City, trekking and electric-bicycle riders sit upright, with most of their weight on the saddle, so kerbs and broken asphalt go straight into the spine. They need a suspension seatpost that replaces the rigid one in an existing frame. It must move freely under small bumps, keep the saddle level, and not knock at either end of its travel. Riders set the saddle's tilt with the saddle in place, and a workshop must be able to fit a firmer or softer spring with hand tools. The post lives outdoors, in rain, grit and winter salt.

We expect to make 30,000 a year. We are a bicycle-component maker with machining, tube and sheet work, casting, forging, welding, moulding, heat treatment and coating in house or at regular suppliers. Standard hardware is bought.

| Item | Target or limit |
|---|---|
| Frame | 27.2 mm seat tube, at 73° to the ground |
| Saddle | two 7 mm round rails at 44 mm centres |
| Insertion and height adjustment | at least 75 mm in the frame, marked; at least 110 mm of adjustment above that |
| Rail centres above frame collar, post fully down | 140 mm at most |
| Vertical saddle movement | at least 18 mm |
| Change of saddle tilt over the travel | 1° at most |
| Sag with standard spring, 550 to 800 N on saddle | 25 to 35% of travel |
| Static load, up to 70 mm behind the clamp | 1,300 N without yielding |
| Hard hit on saddle | 3,000 N, no metal-to-metal knock |
| Tilt setting range | at least 20° |
| Sideways play at any moving joint | 0.3 mm at most |
| Width below the clamp | 45 mm at most, for the thighs |
| Mass | 700 g at most |
| Seatpost tests of ISO 4210 | pass |

**Design reasoning**

## What the saddle load does

Three cases size the post: 1,300 N placed 70 mm behind the clamp, a 3,000 N hit, and small bumps under a seated rider. The first bends the post and loads the clamp. The second sets the pivots and the end of travel. The third rules out anything that sticks.

## Main choices

| Choice | Alternative | Why it loses |
|---|---|---|
| Four-bar linkage | Telescopic slider, bushes 80 mm apart, clamp 60 mm above | 1,300 N acting 70 mm back puts about 1.4 and 1.8 kN on the bushes. At a friction of 0.15 that is 480 N of drag, over a third of the load. The saddle also moves forward as it sinks |
| Rubber block inside the linkage | Steel coil | A linear coil that sags 30% at 600 N is fully compressed by 2,000 N, so a 3,000 N hit needs a separate bump stop |
| Shank and yoke in one piece | Tube joined to a yoke | The joint would carry nearly 200 N·m just above the collar |
| Two-bolt tilt clamp | One bolt and a toothed seat | 1 mm teeth on a 13.5 mm radius give steps of 4° |

In the linkage, pin friction acts at a 4 mm radius against a 48 mm link, so little of it reaches the saddle.

## Links that lean back

Both links are 48 mm between centres, and the pivots on post and head are both 42.5 mm apart. That makes a parallelogram, so the saddle stays level. A swing of 33° moves it 2 × 48 × sin 16.5° = 27.3 mm.

The links start 20° back from the shank. On a 73° seat tube this gives 21.9 mm of vertical movement. Links starting in line with the shank would give only 15 mm from the same swing.

## A spring that is also the bump stop

The diagonal from the lower rear pivot to the upper front pivot closes from 69.7 to 50.5 mm. A polyurethane block, 85 Shore A and 32 mm wide, is squeezed along it. Its upper front corner is moulded 2 mm oversize, so it starts under load. I estimate 110 N at the saddle to start it, 580 N at 30% of the swing and 2,400 N at the end.

Two flats on the rear link's lower end meet a 3 mm polyurethane pad in the yoke, one at rest and one after 33°. The rest flat is cut for 4° of swing, so preload keeps it pressed into the pad and the return is quiet. A 3,000 N hit should go about 4° further, into rubber only.

## Pivots that neither rattle nor pinch

At 37° of swing, a 3,000 N hit over the clamp puts 3,000 × 30/38 = 2.4 kN in the rear link and 3,000 × 46/38 = 3.6 kN in the block. They meet at 53°, which adds up to about 5.4 kN on the lower rear pin; I size it for 5.5 kN. Two 8 mm plastic bushes, each 7.5 mm long, then carry 5,500/(2 × 8 × 7.5) = 46 MPa, still to be checked against the maker's limit. From mid-bush to the middle of the near ear's bore is 5.8 mm, so the axle bends under 2,750 × 5.8 = 16 N·m. Where it is tapped its section modulus is 42 mm³, which gives 380 MPa. Annealed 304 yields at about 210 MPa, so the axles need a stronger stainless.

Tightening a plain through-bolt would pull the fork's ears together. Here each axle is pressed into the far ear, and its screw clamps its end against the floor of a blind bore in the near ear. The axle's own head stays 0.2 mm clear of its countersink. The fork gap is 20.2 mm over 20 mm of flanged member.

At the loose end of a lot that play of 0.2 mm would grow to 0.48 mm, and a tighter fork would bind on some posts. So every joint is gauged. One at over 0.3 mm gets a stainless shim ring 0.2 mm thick, and one at over 0.4 mm gets a 0.3 mm ring. The most left in a shimmed joint is then 0.4 − 0.2 = 0.2 mm.

## Reaching the front clamp bolt

The saddle covers the clamp, so both M5 bolts point upward and are turned from below. They pull on opposite sides of a round seat of 13.5 mm radius. Half-barrel nuts and domed washers let them lean as the tilt changes. The rear bolt alone is tightened, to 5 N·m: 5/(0.2 × 0.005) = 5 kN. That draws the front one tight too.

The spring and rear link lie under the front bolt. A 13 mm channel in the block and a 10 mm wide window in the link let a key through, and the bolt out. The line is straight with a level saddle on a 73° seat tube; other tilts need a ball-end key.

## The post in the frame

The shank is 27.15 mm outside and 21 mm inside. Near least insertion the load can act 190 mm behind the collar: 1,300 × 190 = 247 N·m. With a section modulus of 1,261 mm³ that is 196 MPa, against about 460 MPa yield for 7075-T6. The shank is 214 mm long with the mark at 86 mm.

## Pieces and how they are made

| Piece | Material | Process and what it asks |
|---|---|---|
| Post | 7075-T6, anodised | Upset, forged, turned, deep drilled, milled. Draft and a gentle flare. A bar big enough to cut it from would be nearly 60 mm across and weigh over 2 kg |
| Links, head | 7075-T6, anodised | Forged, milled. One parting plane; both pivot bores in one set-up where possible, so centres match |
| Cradle, top plate | 7075-T6, anodised | Forged, milled. Rail grooves open to a ball mill |
| Block | Polyurethane | Pressed and cured; one slide forms groove and channel |
| Stop pad | Polyurethane sheet | Die cut; flat, round corners |
| Axles (4) | Stainless 304 as modelled; a stronger stainless is needed | Headed, drilled, tapped, ground |
| Pivot screws (4) | Stainless 304 | Headed, thread rolled |
| Swivel nuts (2) | 42CrMo4, zinc flake | Turned, milled to half, tapped, hardened |
| Domed washers (2) | 23MnB4, zinc flake | Cold formed, pierced, hardened |

Bought: eight flanged bushes 8 × 10 × 7.5, and class 10.9 socket screws M5 × 35 (rear) and M5 × 30 (front) with locking patches. For loose joints, stainless shim rings 8 × 14, 0.2 and 0.3 mm thick.

## Building it around a preloaded spring

1. Press bushes into the post's lug and the rear link; glue in the stop pad.
2. Fit the rear link to the post with its axle and screw.
3. Seat the block.
4. Press the head's bushes in and build the clamp on it: cradle, plate, nuts, washers, bolts.
5. Fit the head to the rear link.
6. Press the front link on by hand against the preload, and fit the last two axles and screws. All four screws get threadlocker.

Each fork is first tried on its flanged member with a feeler gauge, the front link's two before the head goes on. Where a shim ring is due, a dab of grease holds it on the bush's flange until the axle is through.

To change the block, slacken the front link's screws six or seven turns and tap them to drive its axles out of their press fit. Then take the screws out, draw the axles and lift the link off. Any shim ring goes back into its own joint.

## Check against the brief

| Target | Verdict |
|---|---|
| 27.2 mm seat tube | Met: 27.15 mm |
| 7 mm rails at 44 mm | Met; the empty clamp shuts 4 mm further |
| Insertion, adjustment | Met: 86 mm and 128 mm |
| Rail height ≤ 140 mm | Met: 122 mm |
| Vertical movement ≥ 18 mm | Met: 21.9 mm |
| Tilt change ≤ 1° | Met: none from the geometry, about 0.2° from bush clearance |
| Sag 25 to 35% | Missed at the top: estimated 29% of the swing at 550 N, but 42% at 800 N. Heavier riders need a firmer block. Question to the buyer: the standard one reaches 35% at about 670 N, so may a firmer one be supplied for riders above that? |
| 1,300 N without yielding | Missed locally at 70 mm back. The edges of the front bolt's hole in plate and nut pass yield by an estimated 15% and 6%, and the axles need the stronger stainless named above, their bending strength still to be tested. Over the clamp it holds by estimate. Before release the plate must be thicker round that hole and the nuts harder; how much has to be worked out, and the plate will gain some weight |
| 3,000 N without knock | To be tested |
| Free under small bumps | To be tested: the block's tongue also rubs in the front link |
| Firmer or softer spring, hand tools | Change to be tried as described; both blocks still to be specified |
| Tilt range ≥ 20° | Met: 25°; on a 73° seat tube from 5.5° nose down to 19.5° up |
| Side play ≤ 0.3 mm | Met: 0.2 mm at nominal; joints gauged at over 0.3 mm are shimmed to 0.2 mm or less |
| Width ≤ 45 mm | Metal 36.2 mm; bulge of the squeezed block to be tested |
| Mass ≤ 700 g | Met by estimate: 612 g, to be weighed |
| ISO 4210; rain, grit and salt | To be tested, with plate, nuts and axles changed |

There is no preload adjuster: a block that has taken a permanent set is replaced. Set eats the preload that keeps the return quiet, so how fast it grows must be measured before release.

The model doesn't yet have the changes named in the table: it still has the thinner plate, the softer nuts, the 304 axles and only the standard block. It is drawn at nominal sizes, at which no joint takes a shim ring.

design.py (build123d, millimetres) builds the pieces and their assembly, and ends with product, the parts list, where each made piece names the folder of its shop programs. Its other words: bodies: what moves as one, the first standing still; joins: how the copies of a body hold; joints: a tree, each at 0 in the pose drawn; after: joints that move first; stops: copies that meet at the end of a range; loops: pins that close a linkage; springs: their two ends; order: each copy with the way it comes from, and how far; show: about six seconds of the product at work; stands: false if it is held, hung or bolted down; mounted: what a wall, door or bench holds; comes_out: pulls right out; part_of: the larger machine; carries: the load of its use; yearly: how many are made in a year; spec: the ratings, loads, sizes and flows of such a product.

FILE: design.py
"""Parallelogram suspension seatpost.

The pieces of the linkage are drawn in XY, their forging plane, with the pivots along Z.
Outlines are lists of circles (x, y, r), anticlockwise; a negative radius is a hollow.
"""
from math import acos, atan2, copysign, cos, degrees, hypot, radians, sin, tan

from build123d import *


def step(point, length, angle):
    return (point[0] + length * cos(radians(angle)), point[1] + length * sin(radians(angle)))


# Linkage, in the post's coordinates: y up the shank, x to the front
LEAN = 14
LINK, LINK_ANGLE = 48, 110
SPAN, SPAN_ANGLE = 42.5, 30.5
SWING = 33  # gives 27 mm of stroke
REAR_PIVOT = (-22.5, 250)
FRONT_PIVOT = step(REAR_PIVOT, SPAN, SPAN_ANGLE)
WIDE, NARROW = 36, 18  # over the ears, and over the inner members
EYE, SMALL_EYE = 8, 7.5  # radii

# Forgings
DRAFT, EDGE = 2, 1
STOCK = 1  # on faces that are machined

# Pivots
BUSH_BORE, BUSH_D, BUSH_L, FLANGE_D, FLANGE_T = 8, 10, 7.5, 15, 1  # stock flanged bush, sold oversize for an H7 seat
END_PLAY = 0.2
FORK = NARROW + 2 * FLANGE_T + END_PLAY
CAP_D, CAP_RIM, SOCKET, SOCKET_DEPTH = 11, 0.3, 4, 2.2  # heads of axles and pivot screws
SINK_D = CAP_D + 2 * CAP_RIM
THREAD, PITCH, TAP_DRILL, SCREW_HOLE = 5, 0.8, 4.2, 5.3  # M5
# An axle is pressed into the far ear, and its screw clamps it on the floor of a blind bore in the near ear, so the fork is not pinched
EAR_FLOOR, CAP_GAP = 4, 0.2  # thickness of that floor; the axle's head stays clear of its countersink
AXLE_D, AXLE_L = BUSH_BORE - 0.03, WIDE - EAR_FLOOR + CAP_GAP
AXLE_SEAT_D, AXLE_SEAT_L = BUSH_BORE + 0.02, 7  # the press fit
RUN_OUT_L, AXLE_TAPPED, AXLE_DRILLED = 1.5, 11, 13.5  # a plain mouth clears the screw's neck
SCREW_L, SCREW_THREADED, SCREW_NECK = 13, 8.5, 4.5

# Post
SHANK = 27.15  # for a 27.2 seat tube: +0/-0.1
SHANK_L, SHANK_CHAMFER = 214, 0.8
BORE, BORE_DEPTH, BORE_CHAMFER, DRILL_POINT = 21, 222, 0.5, 118
MARK_AT, MARK_FROM, MARK_TO, MARK_DEPTH, MARK_R = 86, -45, 15, 0.05, 2
STOP, PAD_T = 8, 3  # rear pivot to the face of the stop pad, which lies on the floor of the slot
PAD_L, PAD_W = 21.5, FORK - 1
SLOT_FROM, SLOT_R = 237.5, 4.5
SHOULDER = 263
FLARE_STEP, FLARE_DRAFT = 5, 3
FLARE = [  # sections above the shank: rear x, front x, half width, rear and front corner radius
    (-13.7, 13.6, 13.7, 13, 13), (-14, 13.6, 14.1, 12.7, 12.8), (-15, 13.7, 14.9, 12, 12.5), (-17.5, 13.9, 16.1, 10, 11.7),
    (-21.7, 14.3, 17.4, 7, 10.3), (-27.3, 14.9, 18.2, 4, 8.6), (-31.2, 15.7, 18.5, 2.5, 7), (-32.5, 16.6, 18.5, 2.5, 5.6),
    (-33, 17.7, 18.5, 2.5, 4.4), (-33, 19, 18.5, 2.5, 3.5)]
YOKE = [(*REAR_PIVOT, EYE), (-28, 205, 2), (26, 205, 2), (26, 261.5, 2), (1, 245.5, 18), (-20, 278.5, -20)]
LUG = [(*FRONT_PIVOT, SMALL_EYE), (5, 267, 3), (5.5, 257, 3), (11, 256, 3)]
RAMP, RAMP_W = [(6, 268, 2.5), (-7, 258.5, 2.5), (6, 257, 2.5)], 14  # behind the lug, under the block

# Links: x from the lower pivot to the upper, y to the rear
FRONT_LINK = [(0, 0, EYE), (9, -17.5, -10), (LINK - 9, -17.5, -10), (LINK, 0, EYE), (LINK - 11.5, 14.5, -10), (11.5, 14.5, -10)]
FORK_DEPTH = 9.5  # pivot to the floor of a fork
GROOVE_W, GROOVE_FLOOR = 6, 1.5  # the block's tongue slides 5 mm along it
HEELS = [(-7.5, 0.5, 3), (3.5, -8.5, 3)]  # they meet the pad at the end of the stroke and on the return
CUSHION = 4  # degrees by which the block's preload presses the upper heel into the pad
BED = [(13, -7, -5), (37, -12.5, -8)]  # the rear link's inner face, which the block straddles
REAR_LINK = [(LINK, 0, SMALL_EYE), (LINK - 1, 1.5, SMALL_EYE), (2, 1.5, SMALL_EYE), *HEELS, *BED]
LINK_EDGE = 1.5
WINDOW_W, WINDOW_FROM, WINDOW_TO = 10, 22, 32  # passes a 1/4 inch bit, and the front bolt with its washer
SEAT_TUBE = 73  # the window is in line with the front bolt when the saddle is level on a seat tube of this angle

# Block as moulded, in the rear link's coordinates: 110 N on the saddle start it, 580 N sag it by 30 %, 2400 N end the stroke.
# It is also the bump stop: 3000 N go about 4 degrees further, where the pad has given 0.5 mm and no metal meets
PRELOAD, DIAGONAL = 2, -37  # its upper front corner is drawn this far into head and front link
BLOCK = [(24, -17, 20.5), (18.5, -7, 10.5), (21, -16, 14.5), (20, -26.5, 10.3), (*step((41.5, -27), PRELOAD, DIAGONAL), 10.4), (28, -25.5, 23.5)]
TONGUE, TONGUE_W = [(23, -35.5, 4.5), (31, -35.5, 4.5)], GROOVE_W - 0.5
BLOCK_W, BLOCK_CROWN, BLOCK_EDGE, BLOCK_DRAFT = 32, 150, 1.5, 1
CHANNEL_W = 13  # open to the rear, clear of the key and of the front bolt's counterbore

# Head: origin on the axis of the clamp's seat
HEAD_ANGLE = -12.5  # to the post
HEAD_REAR = (-0.5, -21)
HEAD_FRONT = step(HEAD_REAR, SPAN, SPAN_ANGLE - HEAD_ANGLE)
HEAD = [(*HEAD_REAR, EYE), (32, -24.2, -24), (*HEAD_FRONT, EYE), (9, 13.4, -6), (-22, 4, 3.5), (-32.7, -22.5, -24)]
TAIL_FROM, TAIL_R = -12, 18  # the bolt lug narrows on this arc
SEAT_R, SEAT_HALF, SEAT_RUNOUT = 13.5, 46, 10  # radius, half its angle, diameter of its run-outs
SEAT_FROM = WIDE / 2 + 0.2  # shoulders, which centre the cradle between its cheeks
BAR_TOP, BAR_BOTTOM = (2.5, 12.9), (12.3, 13.2)  # the lens of the cross bar: centre height and radius of its arcs
BAR_TIP, BAR_EDGE, BAR_DRAFT = 4, 1.5, 3
BAR_L = 52
BAR = [(17, 3.5), (19, 1.7), (22, 0.4), (BAR_L / 2, 0)]  # z, swell
RELIEF, RELIEF_FLOOR = 33, 8.5  # a square cut out of the seat's middle, for the top plate's spine
HEAD_RECESS = 10  # radius left free for the front link
HEAD_SLOT = 9.5  # rear pivot to the floor of its slot
BALL_R, BOLT_ROOM, BOLT_SLOT = 5, 12, 6
REAR_BALL, FRONT_BALL = (-19.5, -3.5), (15.5, 1.5)  # centres of the washers' seats; the front bolt's head is sunk flush
RIM_AT, RIM_RUN = -2, 7  # a 45 degree bevel on the front counterbore, where the block slides over it
BOLT_SWINGS = [(REAR_BALL, -6, 14.5), (FRONT_BALL, -13.5, 10)]  # each slot fans out from its ball between two angles
FAN_FROM, FAN_TO = 2, 14  # heights above the ball

# Clamp: x along the rails, z up from the axis of the seat
RAIL_D, RAIL_GAUGE = 7, 44  # standard round saddle rails
RAIL_Z, CLOSED = 20.5, 4  # rail centre; the empty clamp shuts this much further
LIP_Z, HORN_Z, PLATE_LOW, PLATE_TOP = 18.3, 20.5, 15.5, 23
CRADLE_L = 38
CRADLE_W, CHEEK = 56, 9.5
CRADLE_PARTING, BRIDGE_X, BRIDGE_L, BRIDGE_LOW = 15, 10, 4.5, 12  # two bridges tie the cheeks
SKIRT = [(19.3, CRADLE_PARTING), (15.5, 11), (10, 7.5)]
HORN_GAP, HORN_T = 16.4, 5.5
CLAMP_DRAFT, CHEEK_R, BLEND = 3, 2.2, 2
TICKS, TICK_FROM, TICK_TO, TICK_DEPTH = [90 + 4.5 * n for n in range(-4, 5) if n], 14.3, 16, 0.35
POINTER_AT, POINTER_D = 10.8, 1.4
PLATE_CORNER = [(17.5, 10, 7), (11.5, 19.5, 4.5), (9.3, 25.5, -1.5), (5.8, 25.3, 2)]  # one quarter of the outline
PLATE_CROWN, PLATE_EDGE, PLATE_DRAFT = 170, 1.5, 5
HAUNCH = 35  # slope on which a wing thickens from its rail groove inward
SPINE, SPINE_TIP, SPINE_LOW = (14, 30, 4), (13, 11, 4), 9.5  # rib under the middle: length, width and corner radius at root and tip
SCOOP_AT, SCOOP_R, SCOOP_DEPTH = 27, 10, 1.2
NUT_X, NUT_Z, NUT_SEAT, NUT_L = 15.5, PLATE_TOP, 12, 11  # short, wide half barrels that bear close beside the bolts
NUT_D, NUT_CHAMFER = NUT_SEAT - 0.1, 0.4
NUT_HOLE, NUT_HOLE_X = (7, 8), 16  # a round-cornered hole in which a bolt can lean
BOLT_HEAD_D, BOLT_HEAD_H, REAR_BOLT_L = 8.5, 5, 35  # ISO 4762 M5
FRONT_BOLT_L = 30
WASHER_D = 9
OPEN, BOLT_OUT = 13, 17.5  # turns from the shut clamp until a saddle goes in, and until a bolt leaves its nut

# Where the pieces stand
POST_AT = Pos(0, 0, (SHANK / 2 - SHANK_CHAMFER) * sin(radians(LEAN)) + 0.1) * Rot(90, 0, 0) * Rot(0, 0, LEAN)
REAR_AT = POST_AT * Pos(REAR_PIVOT) * Rot(0, 0, LINK_ANGLE)
FRONT_AT = POST_AT * Pos(FRONT_PIVOT) * Rot(0, 0, LINK_ANGLE)
HEAD_AT = REAR_AT * Pos(LINK, 0) * Rot(0, 0, HEAD_ANGLE - LINK_ANGLE) * Pos(HEAD_REAR).inverse()
CLAMP_AT = HEAD_AT * Rot(-90, 0, 0)
PAD_AT = POST_AT * Pos(REAR_PIVOT[0] + STOP, SLOT_FROM) * Rot(0, 90, 0)
KEY_LEAN = SEAT_TUBE - 90 - HEAD_ANGLE
KEY_LINE = REAR_AT.inverse() * HEAD_AT * Pos(FRONT_BALL) * Rot(0, 0, KEY_LEAN) * Rot(90, 0, 0)  # z down the front bolt, x to the front
RAMP_FROM = (WINDOW_FROM - KEY_LINE.position.X) / Plane(KEY_LINE).z_dir.X  # along that line to the window's lower end
CENTRED_UP = (Align.CENTER, Align.CENTER, Align.MIN)
CENTRED_DOWN = (Align.CENTER, Align.CENTER, Align.MAX)


def belt(circles):
    """The face inside a belt that runs round the circles."""
    pairs = list(zip(circles, circles[1:] + circles[:1]))
    normals = [degrees(atan2(b[1] - a[1], b[0] - a[0]) - acos((a[2] - b[2]) / hypot(b[0] - a[0], b[1] - a[1])))
               for a, b in pairs]
    with BuildSketch() as sketch:
        with BuildLine():
            for (a, b), leave, after in zip(pairs, normals, normals[1:] + normals[:1]):
                wrap = (after - leave) % 360 - (360 if b[2] < 0 else 0)
                Line(step(a, a[2], leave), step(b, b[2], leave))
                ThreePointArc(*[step(b, b[2], leave + wrap * k) for k in (0, 0.5, 1)])
        make_face()
    return sketch.face()


def slab(outline, width, edge=EDGE):
    """A forged plate, drafted both ways from XY, with round edges."""
    with BuildPart() as plate:
        extrude(outline, width / 2, dir=(0, 0, 1), taper=DRAFT)
        fillet(plate.edges().group_by(Axis.Z)[-1], edge)
        mirror(about=Plane.XY)
    return plate.part


def axle_hole():
    """The bore through the far ear and into the near one, with the screw's hole and two countersinks."""
    with BuildPart() as hole:
        Cylinder(SCREW_HOLE / 2, WIDE)
        with Locations((0, 0, -EAR_FLOOR)):
            Cylinder(BUSH_BORE / 2, WIDE)
        with Locations(Pos(0, 0, WIDE / 2 + 1), Rot(180, 0, 0) * Pos(0, 0, WIDE / 2 + 1)):
            Cone(1, SINK_D / 2 + 1, SINK_D / 2, align=CENTRED_DOWN)
    return hole.part


def flare_section(y, rear, front, half, rear_r, front_r):
    lean = half * tan(radians(FLARE_DRAFT))
    with BuildSketch(Plane.XZ.offset(-y)) as section:
        Polygon((front, 0), (front - lean, half), (rear + lean, half), (rear, 0), (rear + lean, -half), (front - lean, -half), align=None)
        fillet([v for v in section.vertices() if abs(v.Y) > 1 and v.X < 0], rear_r)
        fillet([v for v in section.vertices() if abs(v.Y) > half - 0.01 and v.X > front - lean - 0.01], front_r)
    return section.sketch.face()


def post_forging():
    ring = Plane.XZ.offset(-SHANK_L)
    splits = [0, 2, 88, 92, 178, 180, 182, 268, 272, 358, 360]
    neck = Face(Wire([Edge.make_circle(SHANK / 2, ring, a, b) for a, b in zip(splits, splits[1:])]))
    with BuildPart() as forging:
        loft([neck, *[flare_section(SHANK_L + n * FLARE_STEP, *row) for n, row in enumerate(FLARE, 1)]])
        add(slab(belt(YOKE), WIDE), mode=Mode.INTERSECT)
        add(slab(belt(LUG), NARROW + 2 * STOCK))
        add(slab(belt(RAMP), RAMP_W))
        extrude(neck, SHANK_L, dir=(0, -1, 0))
    return forging.part


def make_post():
    with BuildPart() as post:
        add(post_forging())
        with BuildSketch():  # bore and the chamfers of the end
            point = BORE / 2 / tan(radians(DRILL_POINT / 2))
            Polygon((0, 0), (BORE / 2 + BORE_CHAMFER, 0), (BORE / 2, BORE_CHAMFER), (BORE / 2, BORE_DEPTH), (0, BORE_DEPTH + point), align=None)
            Polygon((SHANK / 2 - SHANK_CHAMFER, 0), (SHANK, 0), (SHANK, SHANK / 2 + SHANK_CHAMFER), align=None)
        revolve(axis=Axis.Y, mode=Mode.SUBTRACT)
        with BuildSketch(Plane.YZ.offset(REAR_PIVOT[0] + STOP + PAD_T)):  # slot for the rear link
            with Locations((SLOT_FROM, 0)):
                RectangleRounded(40, FORK, SLOT_R, align=(Align.MIN, Align.CENTER))
        extrude(amount=-30, mode=Mode.SUBTRACT)
        with Locations([(FRONT_PIVOT[0], SHOULDER, side * (NARROW + WIDE) / 2) for side in (1, -1)]):  # faces of the lug
            Box(40, 30, WIDE, align=(Align.CENTER, Align.MIN, Align.CENTER), mode=Mode.SUBTRACT)
        with Locations(REAR_PIVOT):
            add(axle_hole(), mode=Mode.SUBTRACT)
        with Locations(FRONT_PIVOT):
            Hole(BUSH_D / 2)
        with BuildSketch(Plane.YZ.rotated((0, MARK_FROM, 0))):  # insertion mark
            with Locations((MARK_AT, SHANK / 2 + MARK_R - MARK_DEPTH)):
                Circle(MARK_R)
        revolve(axis=Axis.Y, revolution_arc=MARK_TO - MARK_FROM, mode=Mode.SUBTRACT)
    return post.part


def make_pad():
    with BuildPart() as pad:
        with BuildSketch():
            RectangleRounded(PAD_W, PAD_L, SLOT_R, align=(Align.CENTER, Align.MIN))
        extrude(amount=PAD_T)
    return pad.part


def front_link_forging():
    return slab(belt(FRONT_LINK), WIDE)


def make_front_link():
    with BuildPart() as link:
        add(front_link_forging())
        with Locations((0, 0), (LINK, 0)):
            Box(2 * FORK_DEPTH, 30, FORK, mode=Mode.SUBTRACT)
            add(axle_hole(), mode=Mode.SUBTRACT)
        with Locations((0, GROOVE_FLOOR)):
            Box(LINK, EYE, GROOVE_W, align=(Align.MIN, Align.MIN, Align.CENTER), mode=Mode.SUBTRACT)
    return link.part


def key_way(width, start):
    """A round-bottomed trough down the line of the front bolt, open to the rear."""
    with BuildPart() as trough:
        with BuildSketch(Plane(KEY_LINE).offset(start)):
            SlotCenterPoint((-width, 0), (0, 0), width)
        extrude(amount=2 * LINK)
    return trough.part


def rear_link_forging():
    return slab(belt(REAR_LINK), NARROW + 2 * STOCK, LINK_EDGE)


def make_rear_link():
    with BuildPart() as link:
        add(rear_link_forging())
        Box(4 * LINK, LINK, NARROW, mode=Mode.INTERSECT)
        with Locations([Rot(0, 0, -LINK_ANGLE - swing) * Pos(STOP + 5, 0) for swing in (CUSHION, SWING)]):  # flats of the heels
            Box(10, 30, WIDE, mode=Mode.SUBTRACT)
        with Locations((0, 0), (LINK, 0)):
            Hole(BUSH_D / 2)
        with BuildSketch(Plane.XZ):  # window, and the ramp that leads into it
            SlotCenterPoint(((WINDOW_FROM + WINDOW_TO) / 2, 0), (WINDOW_TO, 0), WINDOW_W)
        extrude(amount=LINK, both=True, mode=Mode.SUBTRACT)
        add(key_way(WINDOW_W, RAMP_FROM), mode=Mode.SUBTRACT)
    return link.part


def block_blank():
    """The block without what the slide forms."""
    with BuildPart() as blank:
        extrude(belt(BLOCK), BLOCK_W, dir=(0, 0, 1), taper=BLOCK_DRAFT)
        middle = blank.part.center()
        with Locations((middle.X, middle.Y, BLOCK_W / 2 - BLOCK_CROWN)):
            Sphere(BLOCK_CROWN, rotation=(90, 0, 0), mode=Mode.INTERSECT)
        fillet(blank.faces().filter_by(GeomType.SPHERE).edges(), BLOCK_EDGE)
        mirror(about=Plane.XY)
        add(slab(belt(TONGUE), TONGUE_W))
    return blank.part


def block_core():
    """The groove that straddles the rear link, and the channel for the key."""
    with BuildPart() as core:
        extrude(belt(REAR_LINK), NARROW / 2 + 0.2, both=True)
        add(key_way(CHANNEL_W, -BALL_R))
    return core.part


def make_block():
    with BuildPart() as block:
        add(block_blank())
        add(block_core(), mode=Mode.SUBTRACT)
    return block.part


def lens(z, swell):
    """A section of the cross bar; its underside swells where it blends into the head."""
    drafted = z * tan(radians(BAR_DRAFT))
    with BuildSketch(Plane.XY.offset(z)) as section:
        with Locations(Pos(0, BAR_TOP[0]) * Rot(0, 0, -90)):
            Circle(BAR_TOP[1] - drafted)
        with Locations(Pos(0, BAR_BOTTOM[0]) * Rot(0, 0, 90)):
            Circle(BAR_BOTTOM[1] - drafted + swell, mode=Mode.INTERSECT)
        fillet(section.vertices(), BAR_TIP - drafted)
    return section.sketch.face()


def head_forging():
    with BuildPart() as bar:
        loft([lens(*row) for row in BAR])
        fillet(bar.edges().group_by(Axis.Z)[-1], BAR_EDGE)
        loft([lens(0, BAR[0][1]), lens(*BAR[0])], ruled=True)
    with BuildPart() as forging:
        extrude(belt(HEAD), WIDE / 2, dir=(0, 0, 1), taper=DRAFT)
        with BuildSketch(Plane.XZ):  # the bolt lug narrows to its tip
            with Locations((TAIL_FROM, WIDE / 2 - TAIL_R)):
                Rectangle(TAIL_R, TAIL_R, align=(Align.MAX, Align.MIN))
                Circle(TAIL_R, mode=Mode.SUBTRACT)
        extrude(amount=LINK, both=True, mode=Mode.SUBTRACT)
        fillet(forging.faces().sort_by(Axis.Z)[-2:].edges().filter_by(Axis.Y, reverse=True), EDGE)
        add(bar.part)
        mirror(about=Plane.XY)
    return forging.part


def make_head():
    with BuildPart() as head:
        add(head_forging())
        for side in (1, -1):  # seats of the cradle
            with BuildSketch(Plane.XY.offset(side * SEAT_FROM)):
                SlotArc(Edge.make_circle(SEAT_R + SEAT_RUNOUT / 2, Plane.XY, 90 - SEAT_HALF, 90 + SEAT_HALF), SEAT_RUNOUT)
            extrude(amount=side * BAR_L, mode=Mode.SUBTRACT)
        with BuildSketch(Plane.ZX.offset(RELIEF_FLOOR)):
            RectangleRounded(RELIEF, RELIEF, BOLT_ROOM / 2)
        extrude(amount=SEAT_R, mode=Mode.SUBTRACT)
        with Locations([(*HEAD_FRONT, side * (NARROW + WIDE) / 2) for side in (1, -1)]):  # faces of the lug
            Cylinder(HEAD_RECESS, WIDE, mode=Mode.SUBTRACT)
        with Locations(HEAD_FRONT):
            Hole(BUSH_D / 2)
        with Locations(HEAD_REAR):
            Box(40, 2 * HEAD_SLOT, FORK, mode=Mode.SUBTRACT)
            add(axle_hole(), mode=Mode.SUBTRACT)
        for ball, start, end in BOLT_SWINGS:
            at_ball = Plane((*ball, 0), (1, 0, 0), (0, 1, 0))
            with Locations(at_ball):
                Sphere(BALL_R, mode=Mode.SUBTRACT)
                Cylinder(BOLT_ROOM / 2, 30, align=CENTRED_DOWN, mode=Mode.SUBTRACT)
            for height in (FAN_FROM, FAN_TO):
                rear, front = [height * tan(radians(angle)) for angle in (start, end)]
                with BuildSketch(at_ball.offset(height)):
                    with Locations(((rear + front) / 2, 0)):
                        SlotCenterToCenter(front - rear, BOLT_SLOT)
            loft(ruled=True, mode=Mode.SUBTRACT)
        with BuildSketch(Plane((FRONT_BALL[0], RIM_AT, 0), (1, 0, 0), (0, 1, 0))):
            Circle(BOLT_ROOM / 2)
        extrude(amount=RIM_RUN, dir=(1, -1, 0), mode=Mode.SUBTRACT)
        with Locations((0, POINTER_AT, BAR_L / 2 - POINTER_D / 2)):  # pointer of the tilt scale
            Cone(0, POINTER_D, POINTER_D, align=CENTRED_UP, mode=Mode.SUBTRACT)
    return head.part

def cradle_forging():
    with BuildPart() as cheek:
        with BuildSketch(Plane.XY.offset(CRADLE_PARTING)) as plan:
            with Locations((0, (CRADLE_W - CHEEK) / 2)):
                RectangleRounded(CRADLE_L, CHEEK, CHEEK_R)
        extrude(amount=LIP_Z - CRADLE_PARTING, taper=CLAMP_DRAFT)
        extrude(plan.sketch, -CRADLE_PARTING, taper=CLAMP_DRAFT)
        with BuildSketch(Plane.XZ):  # the skirts slope in to the ends of the arch
            with BuildLine():
                ThreePointArc(*SKIRT)
                Polyline(SKIRT[0], (SKIRT[0][0], HORN_Z), (0, HORN_Z))
                Line(SKIRT[-1], (0, SKIRT[-1][1]))
                mirror(about=Plane.YZ)
            make_face()
        extrude(amount=-CRADLE_W, mode=Mode.INTERSECT)
        fillet([e for e in cheek.edges().filter_by(GeomType.ELLIPSE) if e.length > CHEEK_R * 2], EDGE)
    with BuildPart() as horns:
        inset = (LIP_Z - CRADLE_PARTING) * tan(radians(CLAMP_DRAFT))
        with BuildSketch(Plane.XY.offset(LIP_Z)):
            with Locations((HORN_GAP / 2, CRADLE_W / 2 - inset)):
                RectangleRounded((CRADLE_L - HORN_GAP) / 2 - inset, HORN_T, CHEEK_R - inset, align=(Align.MIN, Align.MAX))
        extrude(amount=HORN_Z - LIP_Z, taper=CLAMP_DRAFT)
        fillet(horns.edges().group_by(Axis.Z)[-1], EDGE)
        mirror(about=Plane.YZ)
    with BuildPart() as forging:
        add([cheek.part, horns.part])
        mirror(about=Plane.XZ)
        with BuildSketch(Plane.XZ):  # bridges
            with Locations([(x, (BRIDGE_LOW + CRADLE_PARTING) / 2) for x in (BRIDGE_X, -BRIDGE_X)]):
                Trapezoid(BRIDGE_L, CRADLE_PARTING - BRIDGE_LOW, 80, rotation=180)
        extrude(amount=(CRADLE_W - CHEEK) / 2, both=True)
        with BuildSketch(Plane.YZ.offset(BRIDGE_X), Plane.YZ.offset(-BRIDGE_X)):  # their blends into the cheeks
            with Locations((CRADLE_W / 2 - CHEEK - BLEND + 0.2, CRADLE_PARTING)):
                Rectangle(2 * BLEND, BLEND, align=(Align.MIN, Align.MIN))
                with Locations((0, BLEND)):
                    Circle(BLEND, mode=Mode.SUBTRACT)
            mirror(about=Plane.YZ)
        extrude(amount=BRIDGE_L / 2, both=True)
        Cylinder(SEAT_R - STOCK, 2 * CRADLE_W, rotation=(90, 0, 0), mode=Mode.SUBTRACT)
    return forging.part


def make_cradle():
    with BuildPart() as cradle:
        add(cradle_forging())
        Cylinder(SEAT_R, 2 * CRADLE_W, rotation=(90, 0, 0), mode=Mode.SUBTRACT)
        with BuildSketch(Plane.YZ):  # rail grooves
            with Locations([Pos(side * RAIL_GAUGE / 2, RAIL_Z) * Rot(0, 0, 90) for side in (1, -1)]):
                Circle(RAIL_D / 2)
        extrude(amount=CRADLE_L, both=True, mode=Mode.SUBTRACT)
        with BuildSketch(Plane.XZ.offset(CRADLE_W / 2)):  # tilt scale: vee ticks on both sides of a dot
            with Locations([Rot(0, 0, angle) * Pos((TICK_FROM + TICK_TO) / 2, 0) for angle in TICKS]):
                SlotCenterToCenter(TICK_TO - TICK_FROM, 2 * TICK_DEPTH)
            with Locations((0, CRADLE_PARTING)):
                Circle(TICK_DEPTH)
        extrude(amount=0.02 - TICK_DEPTH, taper=45, mode=Mode.SUBTRACT)
    return cradle.part


def plate_forging():
    half = PLATE_CORNER + [(-x, y, r) for x, y, r in PLATE_CORNER[::-1]]
    outline = Pos(0, 0, LIP_Z) * belt(half + [(-x, -y, r) for x, y, r in half])
    with BuildPart() as forging:
        extrude(outline, 6, dir=(0, 0, 1), taper=PLATE_DRAFT)
        with Locations((0, 0, PLATE_TOP - PLATE_CROWN)):
            Cylinder(PLATE_CROWN, 2 * CRADLE_W, rotation=(90, 0, 0), mode=Mode.INTERSECT)
        fillet(forging.faces().sort_by(Axis.Z)[-1].edges(), PLATE_EDGE)
        extrude(outline, PLATE_LOW - LIP_Z, taper=CLAMP_DRAFT)
        fillet(forging.edges().group_by(Axis.Z)[0], EDGE)
        for z, size in ((PLATE_LOW, SPINE), (SPINE_LOW, SPINE_TIP)):
            with BuildSketch(Plane.XY.offset(z)):
                RectangleRounded(*size)
        loft(ruled=True)
        fillet(forging.edges().group_by(Axis.Z)[0], EDGE)
        fillet([e for e in forging.edges().filter_by_position(Axis.Z, PLATE_LOW - 0.01, PLATE_LOW + 0.01)
                if abs(e.center().X) < BRIDGE_X and abs(e.center().Y) < RAIL_GAUGE / 2], BLEND)
    return forging.part


def make_top_plate():
    with BuildPart() as plate:
        add(plate_forging())
        with BuildSketch(Plane.YZ):  # undersides of the wings, and the rail grooves
            with Locations((RAIL_GAUGE / 2, LIP_Z)):
                Rectangle(10, 10, align=(Align.MIN, Align.MAX))
            rail = (RAIL_GAUGE / 2, RAIL_Z - CLOSED)
            SlotCenterPoint(step(rail, -RAIL_D / 2, HAUNCH), rail, RAIL_D)
            mirror(about=Plane.YZ)
        extrude(amount=CRADLE_L, both=True, mode=Mode.SUBTRACT)
        with Locations([(0, side * SCOOP_AT, LIP_Z + SCOOP_DEPTH - SCOOP_R) for side in (1, -1)]):
            Sphere(SCOOP_R, rotation=(0, 90, 0), mode=Mode.SUBTRACT)
        for x in (NUT_X, -NUT_X):  # seats of the nuts, with slots for the bolts
            with BuildSketch(Plane.XY.offset(NUT_Z), mode=Mode.PRIVATE) as seat:
                with Locations((x, 0)):
                    SlotCenterToCenter(NUT_L, NUT_SEAT, rotation=90)
            revolve(split(seat.sketch, Plane.YZ.offset(x), mode=Mode.PRIVATE), Axis((x, 0, NUT_Z), (0, 1, 0)), 180, mode=Mode.SUBTRACT)
            with BuildSketch():
                with Locations((copysign(NUT_HOLE_X, x), 0)):
                    RectangleRounded(*NUT_HOLE, BOLT_SLOT / 2)
            extrude(amount=NUT_Z, mode=Mode.SUBTRACT)
    return plate.part


def make_nut():
    with BuildPart() as nut:
        Cylinder(NUT_D / 2, NUT_L, rotation=(90, 0, 0))
        chamfer(nut.edges().filter_by(GeomType.CIRCLE), NUT_CHAMFER)
        split(bisect_by=Plane.XY, keep=Keep.BOTTOM)
        Hole(THREAD / 2)
    return nut.part


def make_washer():
    with BuildPart() as washer:
        Cylinder(WASHER_D / 2, BALL_R, align=CENTRED_UP)
        Sphere(BALL_R, mode=Mode.INTERSECT)
        Hole(SCREW_HOLE / 2)
    return washer.part


def capped(shank):
    """A pin under a countersunk socket head whose top is at z = 0; shank: (r, z) from the head to the tip."""
    neck = shank[0][0]
    with BuildPart() as pin:
        with BuildSketch(Plane.XZ):
            Polygon((0, shank[-1][1]), *shank[::-1], (neck, neck - SINK_D / 2), (CAP_D / 2, -CAP_RIM), (CAP_D / 2, 0), (0, 0), align=None)
        revolve(axis=Axis.Z)
        with BuildSketch():
            RegularPolygon(SOCKET / 2, 6, major_radius=False)
        extrude(amount=-SOCKET_DEPTH, mode=Mode.SUBTRACT)
    return pin.part


def make_axle():
    with BuildPart() as axle:
        add(capped([(AXLE_SEAT_D / 2, -AXLE_SEAT_L), (AXLE_D / 2, -AXLE_SEAT_L - 0.5), (AXLE_D / 2, 0.3 - AXLE_L), (AXLE_D / 2 - 0.3, -AXLE_L)]))
        with Locations(Plane.XY.offset(-AXLE_L).reverse()):
            Hole(SCREW_HOLE / 2, RUN_OUT_L)
            Hole(THREAD / 2, AXLE_TAPPED)
            Hole(TAP_DRILL / 2, AXLE_DRILLED)
    return axle.part


def make_pivot_screw():
    run_out = SCREW_THREADED - SCREW_L
    return capped([(SCREW_NECK / 2, run_out), (THREAD / 2, run_out), (THREAD / 2, 0.6 - SCREW_L), (THREAD / 2 - 0.6, -SCREW_L)])


def make_bush():
    with BuildPart() as bush:
        with Locations((0, 0, FLANGE_T)):
            Cylinder(BUSH_D / 2, BUSH_L, align=CENTRED_DOWN)
        chamfer(bush.edges().sort_by(Axis.Z)[0], 0.4)
        Cylinder(FLANGE_D / 2, FLANGE_T, align=CENTRED_UP)
        Hole(BUSH_BORE / 2)
    return bush.part


def make_bolt(length):
    with BuildPart() as bolt:
        Cylinder(THREAD / 2, length, align=CENTRED_DOWN)
        Cylinder(BOLT_HEAD_D / 2, BOLT_HEAD_H, align=CENTRED_UP)
        rims = bolt.edges().filter_by(GeomType.CIRCLE).sort_by(Axis.Z)
        chamfer([rims[0], rims[-1]], 0.5)
        with BuildSketch(Plane.XY.offset(BOLT_HEAD_H)):
            RegularPolygon(SOCKET / 2, 6, major_radius=False)
        extrude(amount=-2.75, mode=Mode.SUBTRACT)
    return bolt.part


def bolt_line(ball, nut_x):
    """The places of a clamp bolt's ball and of its nut, z from the one to the other."""
    lean = Rot(0, degrees(atan2(nut_x - ball[0], NUT_Z - ball[1])), 0)
    return CLAMP_AT * Pos(ball[0], 0, ball[1]) * lean, CLAMP_AT * Pos(nut_x, 0, NUT_Z) * lean


PIVOTS = [REAR_AT, REAR_AT * Pos(LINK, 0), FRONT_AT, FRONT_AT * Pos(LINK, 0)]
REAR_SEAT, REAR_NUT = bolt_line(REAR_BALL, -NUT_X)
FRONT_SEAT, FRONT_NUT = bolt_line(FRONT_BALL, NUT_X)
FLIP = Rot(180, 0, 0)

if __name__ == "__main__":
    bush, axle, screw, nut, washer = make_bush(), make_axle(), make_pivot_screw(), make_nut(), make_washer()
    assembly = Compound(children=[
        POST_AT * make_post(),  # Post-1
        PAD_AT * make_pad(),  # Stop pad-1
        REAR_AT * make_rear_link(),  # Rear link-1
        FRONT_AT * make_front_link(),  # Front link-1
        HEAD_AT * make_head(),  # Head-1
        REAR_AT * make_block(),  # Elastomer block-1
        *[pivot * side * Pos(0, 0, NARROW / 2) * bush for pivot in PIVOTS for side in (Pos(), FLIP)],  # Bush
        *[pivot * FLIP * Pos(0, 0, WIDE / 2 + CAP_GAP) * axle for pivot in PIVOTS],  # Axle
        *[pivot * Pos(0, 0, WIDE / 2) * screw for pivot in PIVOTS],  # Pivot screw
        CLAMP_AT * make_cradle(),  # Cradle-1
        CLAMP_AT * make_top_plate(),  # Top plate-1
        *[place * nut for place in (REAR_NUT, FRONT_NUT)],  # Swivel nut
        *[place * washer for place in (REAR_SEAT, FRONT_SEAT)],  # Domed washer
        REAR_SEAT * FLIP * make_bolt(REAR_BOLT_L),  # Rear bolt-1
        FRONT_SEAT * FLIP * make_bolt(FRONT_BOLT_L),  # Front bolt-1
    ])


def spot(place, *point):
    return list((place * Pos(*point)).position) if point else list(place.position)


def copies(name, *numbers):
    return [f"{name}-{n}" for n in numbers]


def pin(*numbers):
    return copies("Axle", *numbers) + copies("Pivot screw", *numbers)


def fitting(*numbers):
    """The steps that close pivots: axles from the far side, screws from the near side."""
    return [{"put": copies("Axle", *numbers), "from": [0, 1, 0], "travel": 40},
            {"put": copies("Pivot screw", *numbers), "from": ACROSS, "travel": 20}]


def bushing(*pivots):
    return [{"put": [f"Bush-{2 * n - 1}" for n in pivots], "from": ACROSS, "travel": 20},
            {"put": [f"Bush-{2 * n}" for n in pivots], "from": [0, 1, 0], "travel": 20}]


def way(place, *direction):
    return list((place * Pos(*direction)).position - place.position)


def slack(rear=None, front=None):
    """The clamp's bolts, backed off by so many turns."""
    return {f"{end} thread": -360 * turns for end, turns in (("rear", rear), ("front", front)) if turns is not None}


def thread(male, start, end):
    return [{"male": male, "d": THREAD, "pitch": PITCH, "from": [0, 0, start], "to": [0, 0, end]}]


ACROSS = [0, -1, 0]
ALLOY = {"material": "aluminium 7075-T6", "finish": "black anodised"}
STAINLESS = {"material": "stainless steel 304", "finish": "stainless steel"}
BLACK_ZINC = {"finish": "black zinc flake"}  # ISO 10683, 8 um, 480 h in salt spray
URETHANE = {"material": "rubber", "finish": "black rubber"}  # polyurethane rubber, as each piece's compound says
BOLT = {"material": "steel, class 10.9, black zinc flake, with a locking patch", **BLACK_ZINC}
UP = way(CLAMP_AT, 0, 0, 1)

product = {
    "name": "Parallelogram suspension seatpost",
    "yearly": 30000,
    "pieces": {
        "Post": {"folder": "post", **ALLOY},
        "Rear link": {"folder": "rear_link", **ALLOY},
        "Front link": {"folder": "front_link", **ALLOY},
        "Head": {"folder": "head", **ALLOY},
        "Cradle": {"folder": "cradle", **ALLOY},
        "Top plate": {"folder": "top_plate", **ALLOY},
        "Elastomer block": {"folder": "block", **URETHANE, "compound": "polyurethane (AU), 85 Shore A, shear modulus 4.4 MPa"},
        "Stop pad": {"folder": "pad", **URETHANE, "compound": "polyurethane (AU) sheet, 90 Shore A"},
        "Axle": {"folder": "axle", **STAINLESS, "threads": thread(False, RUN_OUT_L - AXLE_L, AXLE_TAPPED - AXLE_L)},
        "Pivot screw": {"folder": "pivot_screw", **STAINLESS, "threads": thread(True, -SCREW_L, SCREW_THREADED - SCREW_L)},
        "Swivel nut": {"folder": "nut", "material": "alloy steel 42CrMo4", **BLACK_ZINC,
                       "threads": thread(False, 0, -NUT_D / 2)},
        "Domed washer": {"folder": "washer", "material": "bolt steel 23MnB4", **BLACK_ZINC},
        "Bush": {"bought": "flanged plain bush 8 x 10 x 7.5, flange 15, plastic", "material": "filled pa6 with solid lubricant",
                 "finish": "dark grey plastic", "grams": 0.45},
        "Rear bolt": {"bought": f"ISO4762 M5x{REAR_BOLT_L}", **BOLT},  # it alone is torqued, to 5 Nm, and draws the front one tight
        "Front bolt": {"bought": f"ISO4762 M5x{FRONT_BOLT_L}", **BOLT},  # sets the tilt, and is turned only while the rear one is slack
    },
    "bodies": {
        "post": ["Post-1", "Stop pad-1", *copies("Bush", 5, 6), *pin(1)],
        "rear link": ["Rear link-1", *copies("Bush", 1, 2, 3, 4), "Elastomer block-1"],  # the block lies squeezed between all four members
        "front link": ["Front link-1", *pin(3, 4)],
        "head": ["Head-1", *copies("Bush", 7, 8), *pin(2)],
        "cradle": ["Cradle-1"], "top plate": ["Top plate-1"],
        "rear nut": ["Swivel nut-1"], "rear bolt": ["Rear bolt-1", "Domed washer-1"],  # washers lean with the bolts but need not turn
        "front nut": ["Swivel nut-2"], "front bolt": ["Front bolt-1", "Domed washer-2"],
    },
    "joins": [[f"Bush-{n + 1}", seat, "press"] for n, seat in enumerate(4 * ["Rear link-1"] + 2 * ["Post-1"] + 2 * ["Head-1"])]
    + [[f"Axle-{n + 1}", ears, "press"] for n, ears in enumerate(["Post-1", "Head-1", "Front link-1", "Front link-1"])]
    + [[*pin(n), "glue"] for n in (1, 2, 3, 4)]  # threadlocker
    + [["Stop pad-1", "Post-1", "glue"]],
    "joints": [
        {"name": "travel", "type": "hinge", "on": "post", "moves": "rear link", "at": spot(PIVOTS[0]), "axis": ACROSS, "range": [0, SWING]},
        {"name": "head pivot", "type": "hinge", "on": "rear link", "moves": "head", "at": spot(PIVOTS[1]), "axis": ACROSS},
        {"name": "front pivot", "type": "hinge", "on": "post", "moves": "front link", "at": spot(PIVOTS[2]), "axis": ACROSS},
        # The bolts set tilt and opening. At 13 turns each the rails go in, at 5 they are gripped level, and
        # gripped they tilt from 10 degrees nose down to 15 nose up. A slack plate is loose on its bolts, with no true slide
        {"name": "tilt", "type": "hinge", "on": "head", "moves": "cradle", "at": spot(CLAMP_AT), "axis": ACROSS},
        {"name": "opening", "type": "slide", "on": "cradle", "moves": "top plate", "at": spot(CLAMP_AT, 0, 0, LIP_Z), "axis": UP},
        {"name": "rear swivel", "type": "hinge", "on": "top plate", "moves": "rear nut", "at": spot(REAR_NUT), "axis": ACROSS},
        {"name": "front swivel", "type": "hinge", "on": "top plate", "moves": "front nut", "at": spot(FRONT_NUT), "axis": ACROSS},
        {"name": "rear thread", "type": "screw", "on": "rear nut", "moves": "rear bolt", "at": spot(REAR_NUT),
         "axis": way(REAR_NUT, 0, 0, 1), "pitch": PITCH, "range": [-360 * BOLT_OUT, 0], "after": slack(front=11), "comes_out": True},
        {"name": "front thread", "type": "screw", "on": "front nut", "moves": "front bolt", "at": spot(FRONT_NUT),
         "axis": way(FRONT_NUT, 0, 0, 1), "pitch": PITCH, "range": [-360 * BOLT_OUT, 0], "after": slack(rear=5), "comes_out": True},
    ],
    "loops": [
        {"between": ["head", "front link"], "at": spot(PIVOTS[3]), "axis": ACROSS},
        {"between": ["rear bolt", "head"], "type": "ball", "at": spot(REAR_SEAT), "axis": way(REAR_SEAT, 0, 0, 1)},
        {"between": ["front bolt", "head"], "type": "ball", "at": spot(FRONT_SEAT), "axis": way(FRONT_SEAT, 0, 0, 1)},
    ],
    "stops": [{"joint": "travel", "at": end, "between": ["Rear link-1", "Stop pad-1"]} for end in (0, SWING)],
    "springs": [{"copy": "Elastomer block-1", "from": ["rear link", spot(REAR_AT, 9, -2, 0)], "to": ["head", spot(REAR_AT, 49, -32, 0)]}],  # it bears on whole faces
    "order": [
        {"put": ["Post-1"]},
        *bushing(3),
        {"put": ["Stop pad-1"], "from": way(POST_AT, -1, 0, 0), "travel": 25},
        {"group": "rear link", "steps": [{"put": ["Rear link-1"]}, *bushing(1, 2)]},
        {"put": ["@rear link"], "from": way(POST_AT, -1, 0, 0), "travel": 40},
        *fitting(1),
        {"put": ["Elastomer block-1"], "from": way(REAR_AT, 1, -0.5, 0), "travel": 60},
        {"group": "head", "steps": [
            {"put": ["Head-1"]},
            *bushing(4),
            {"put": ["Cradle-1"], "from": UP, "travel": 20},
            {"put": ["Top plate-1"], "from": UP, "travel": 20},
            {"put": copies("Swivel nut", 1, 2), "from": UP, "travel": 15},
            *[{"put": [name], "from": way(seat, 0, 0, -1), "travel": 45} for name, seat in (
                ("Domed washer-1", REAR_SEAT), ("Rear bolt-1", REAR_SEAT), ("Domed washer-2", FRONT_SEAT), ("Front bolt-1", FRONT_SEAT))]]},
        {"put": ["@head"], "from": UP, "travel": 40},
        *fitting(2),
        {"put": ["Front link-1"], "from": way(FRONT_AT, 0, -1, 0), "travel": 30},  # pressed on by hand against the block's preload
        *fitting(3, 4),
    ],
    "show": [
        {"move": {"travel": 10}, "seconds": 0.5}, {"move": {"travel": SWING}, "seconds": 0.5}, {"move": {"travel": 5}, "seconds": 0.6},
        {"move": {"travel": SWING}, "seconds": 0.6}, {"move": {"travel": 0}, "seconds": 0.8},
        {"move": slack(OPEN, OPEN), "seconds": 1}, {"move": slack(8.5, 2), "seconds": 0.9}, {"move": slack(1, 9), "seconds": 0.9},
        {"move": slack(0, 0), "seconds": 0.7},
    ],
    "carries": [{"on": ["Cradle-1"], "newtons": 1300}],
    "stands": False,
    "mounted": ["Post-1"],
    "part_of": "bicycle",
    "spec": {"grams": 612, "loads": [{"on": "Cradle-1", "newtons": 1300, "way": [0, 0, -1]}]},
}
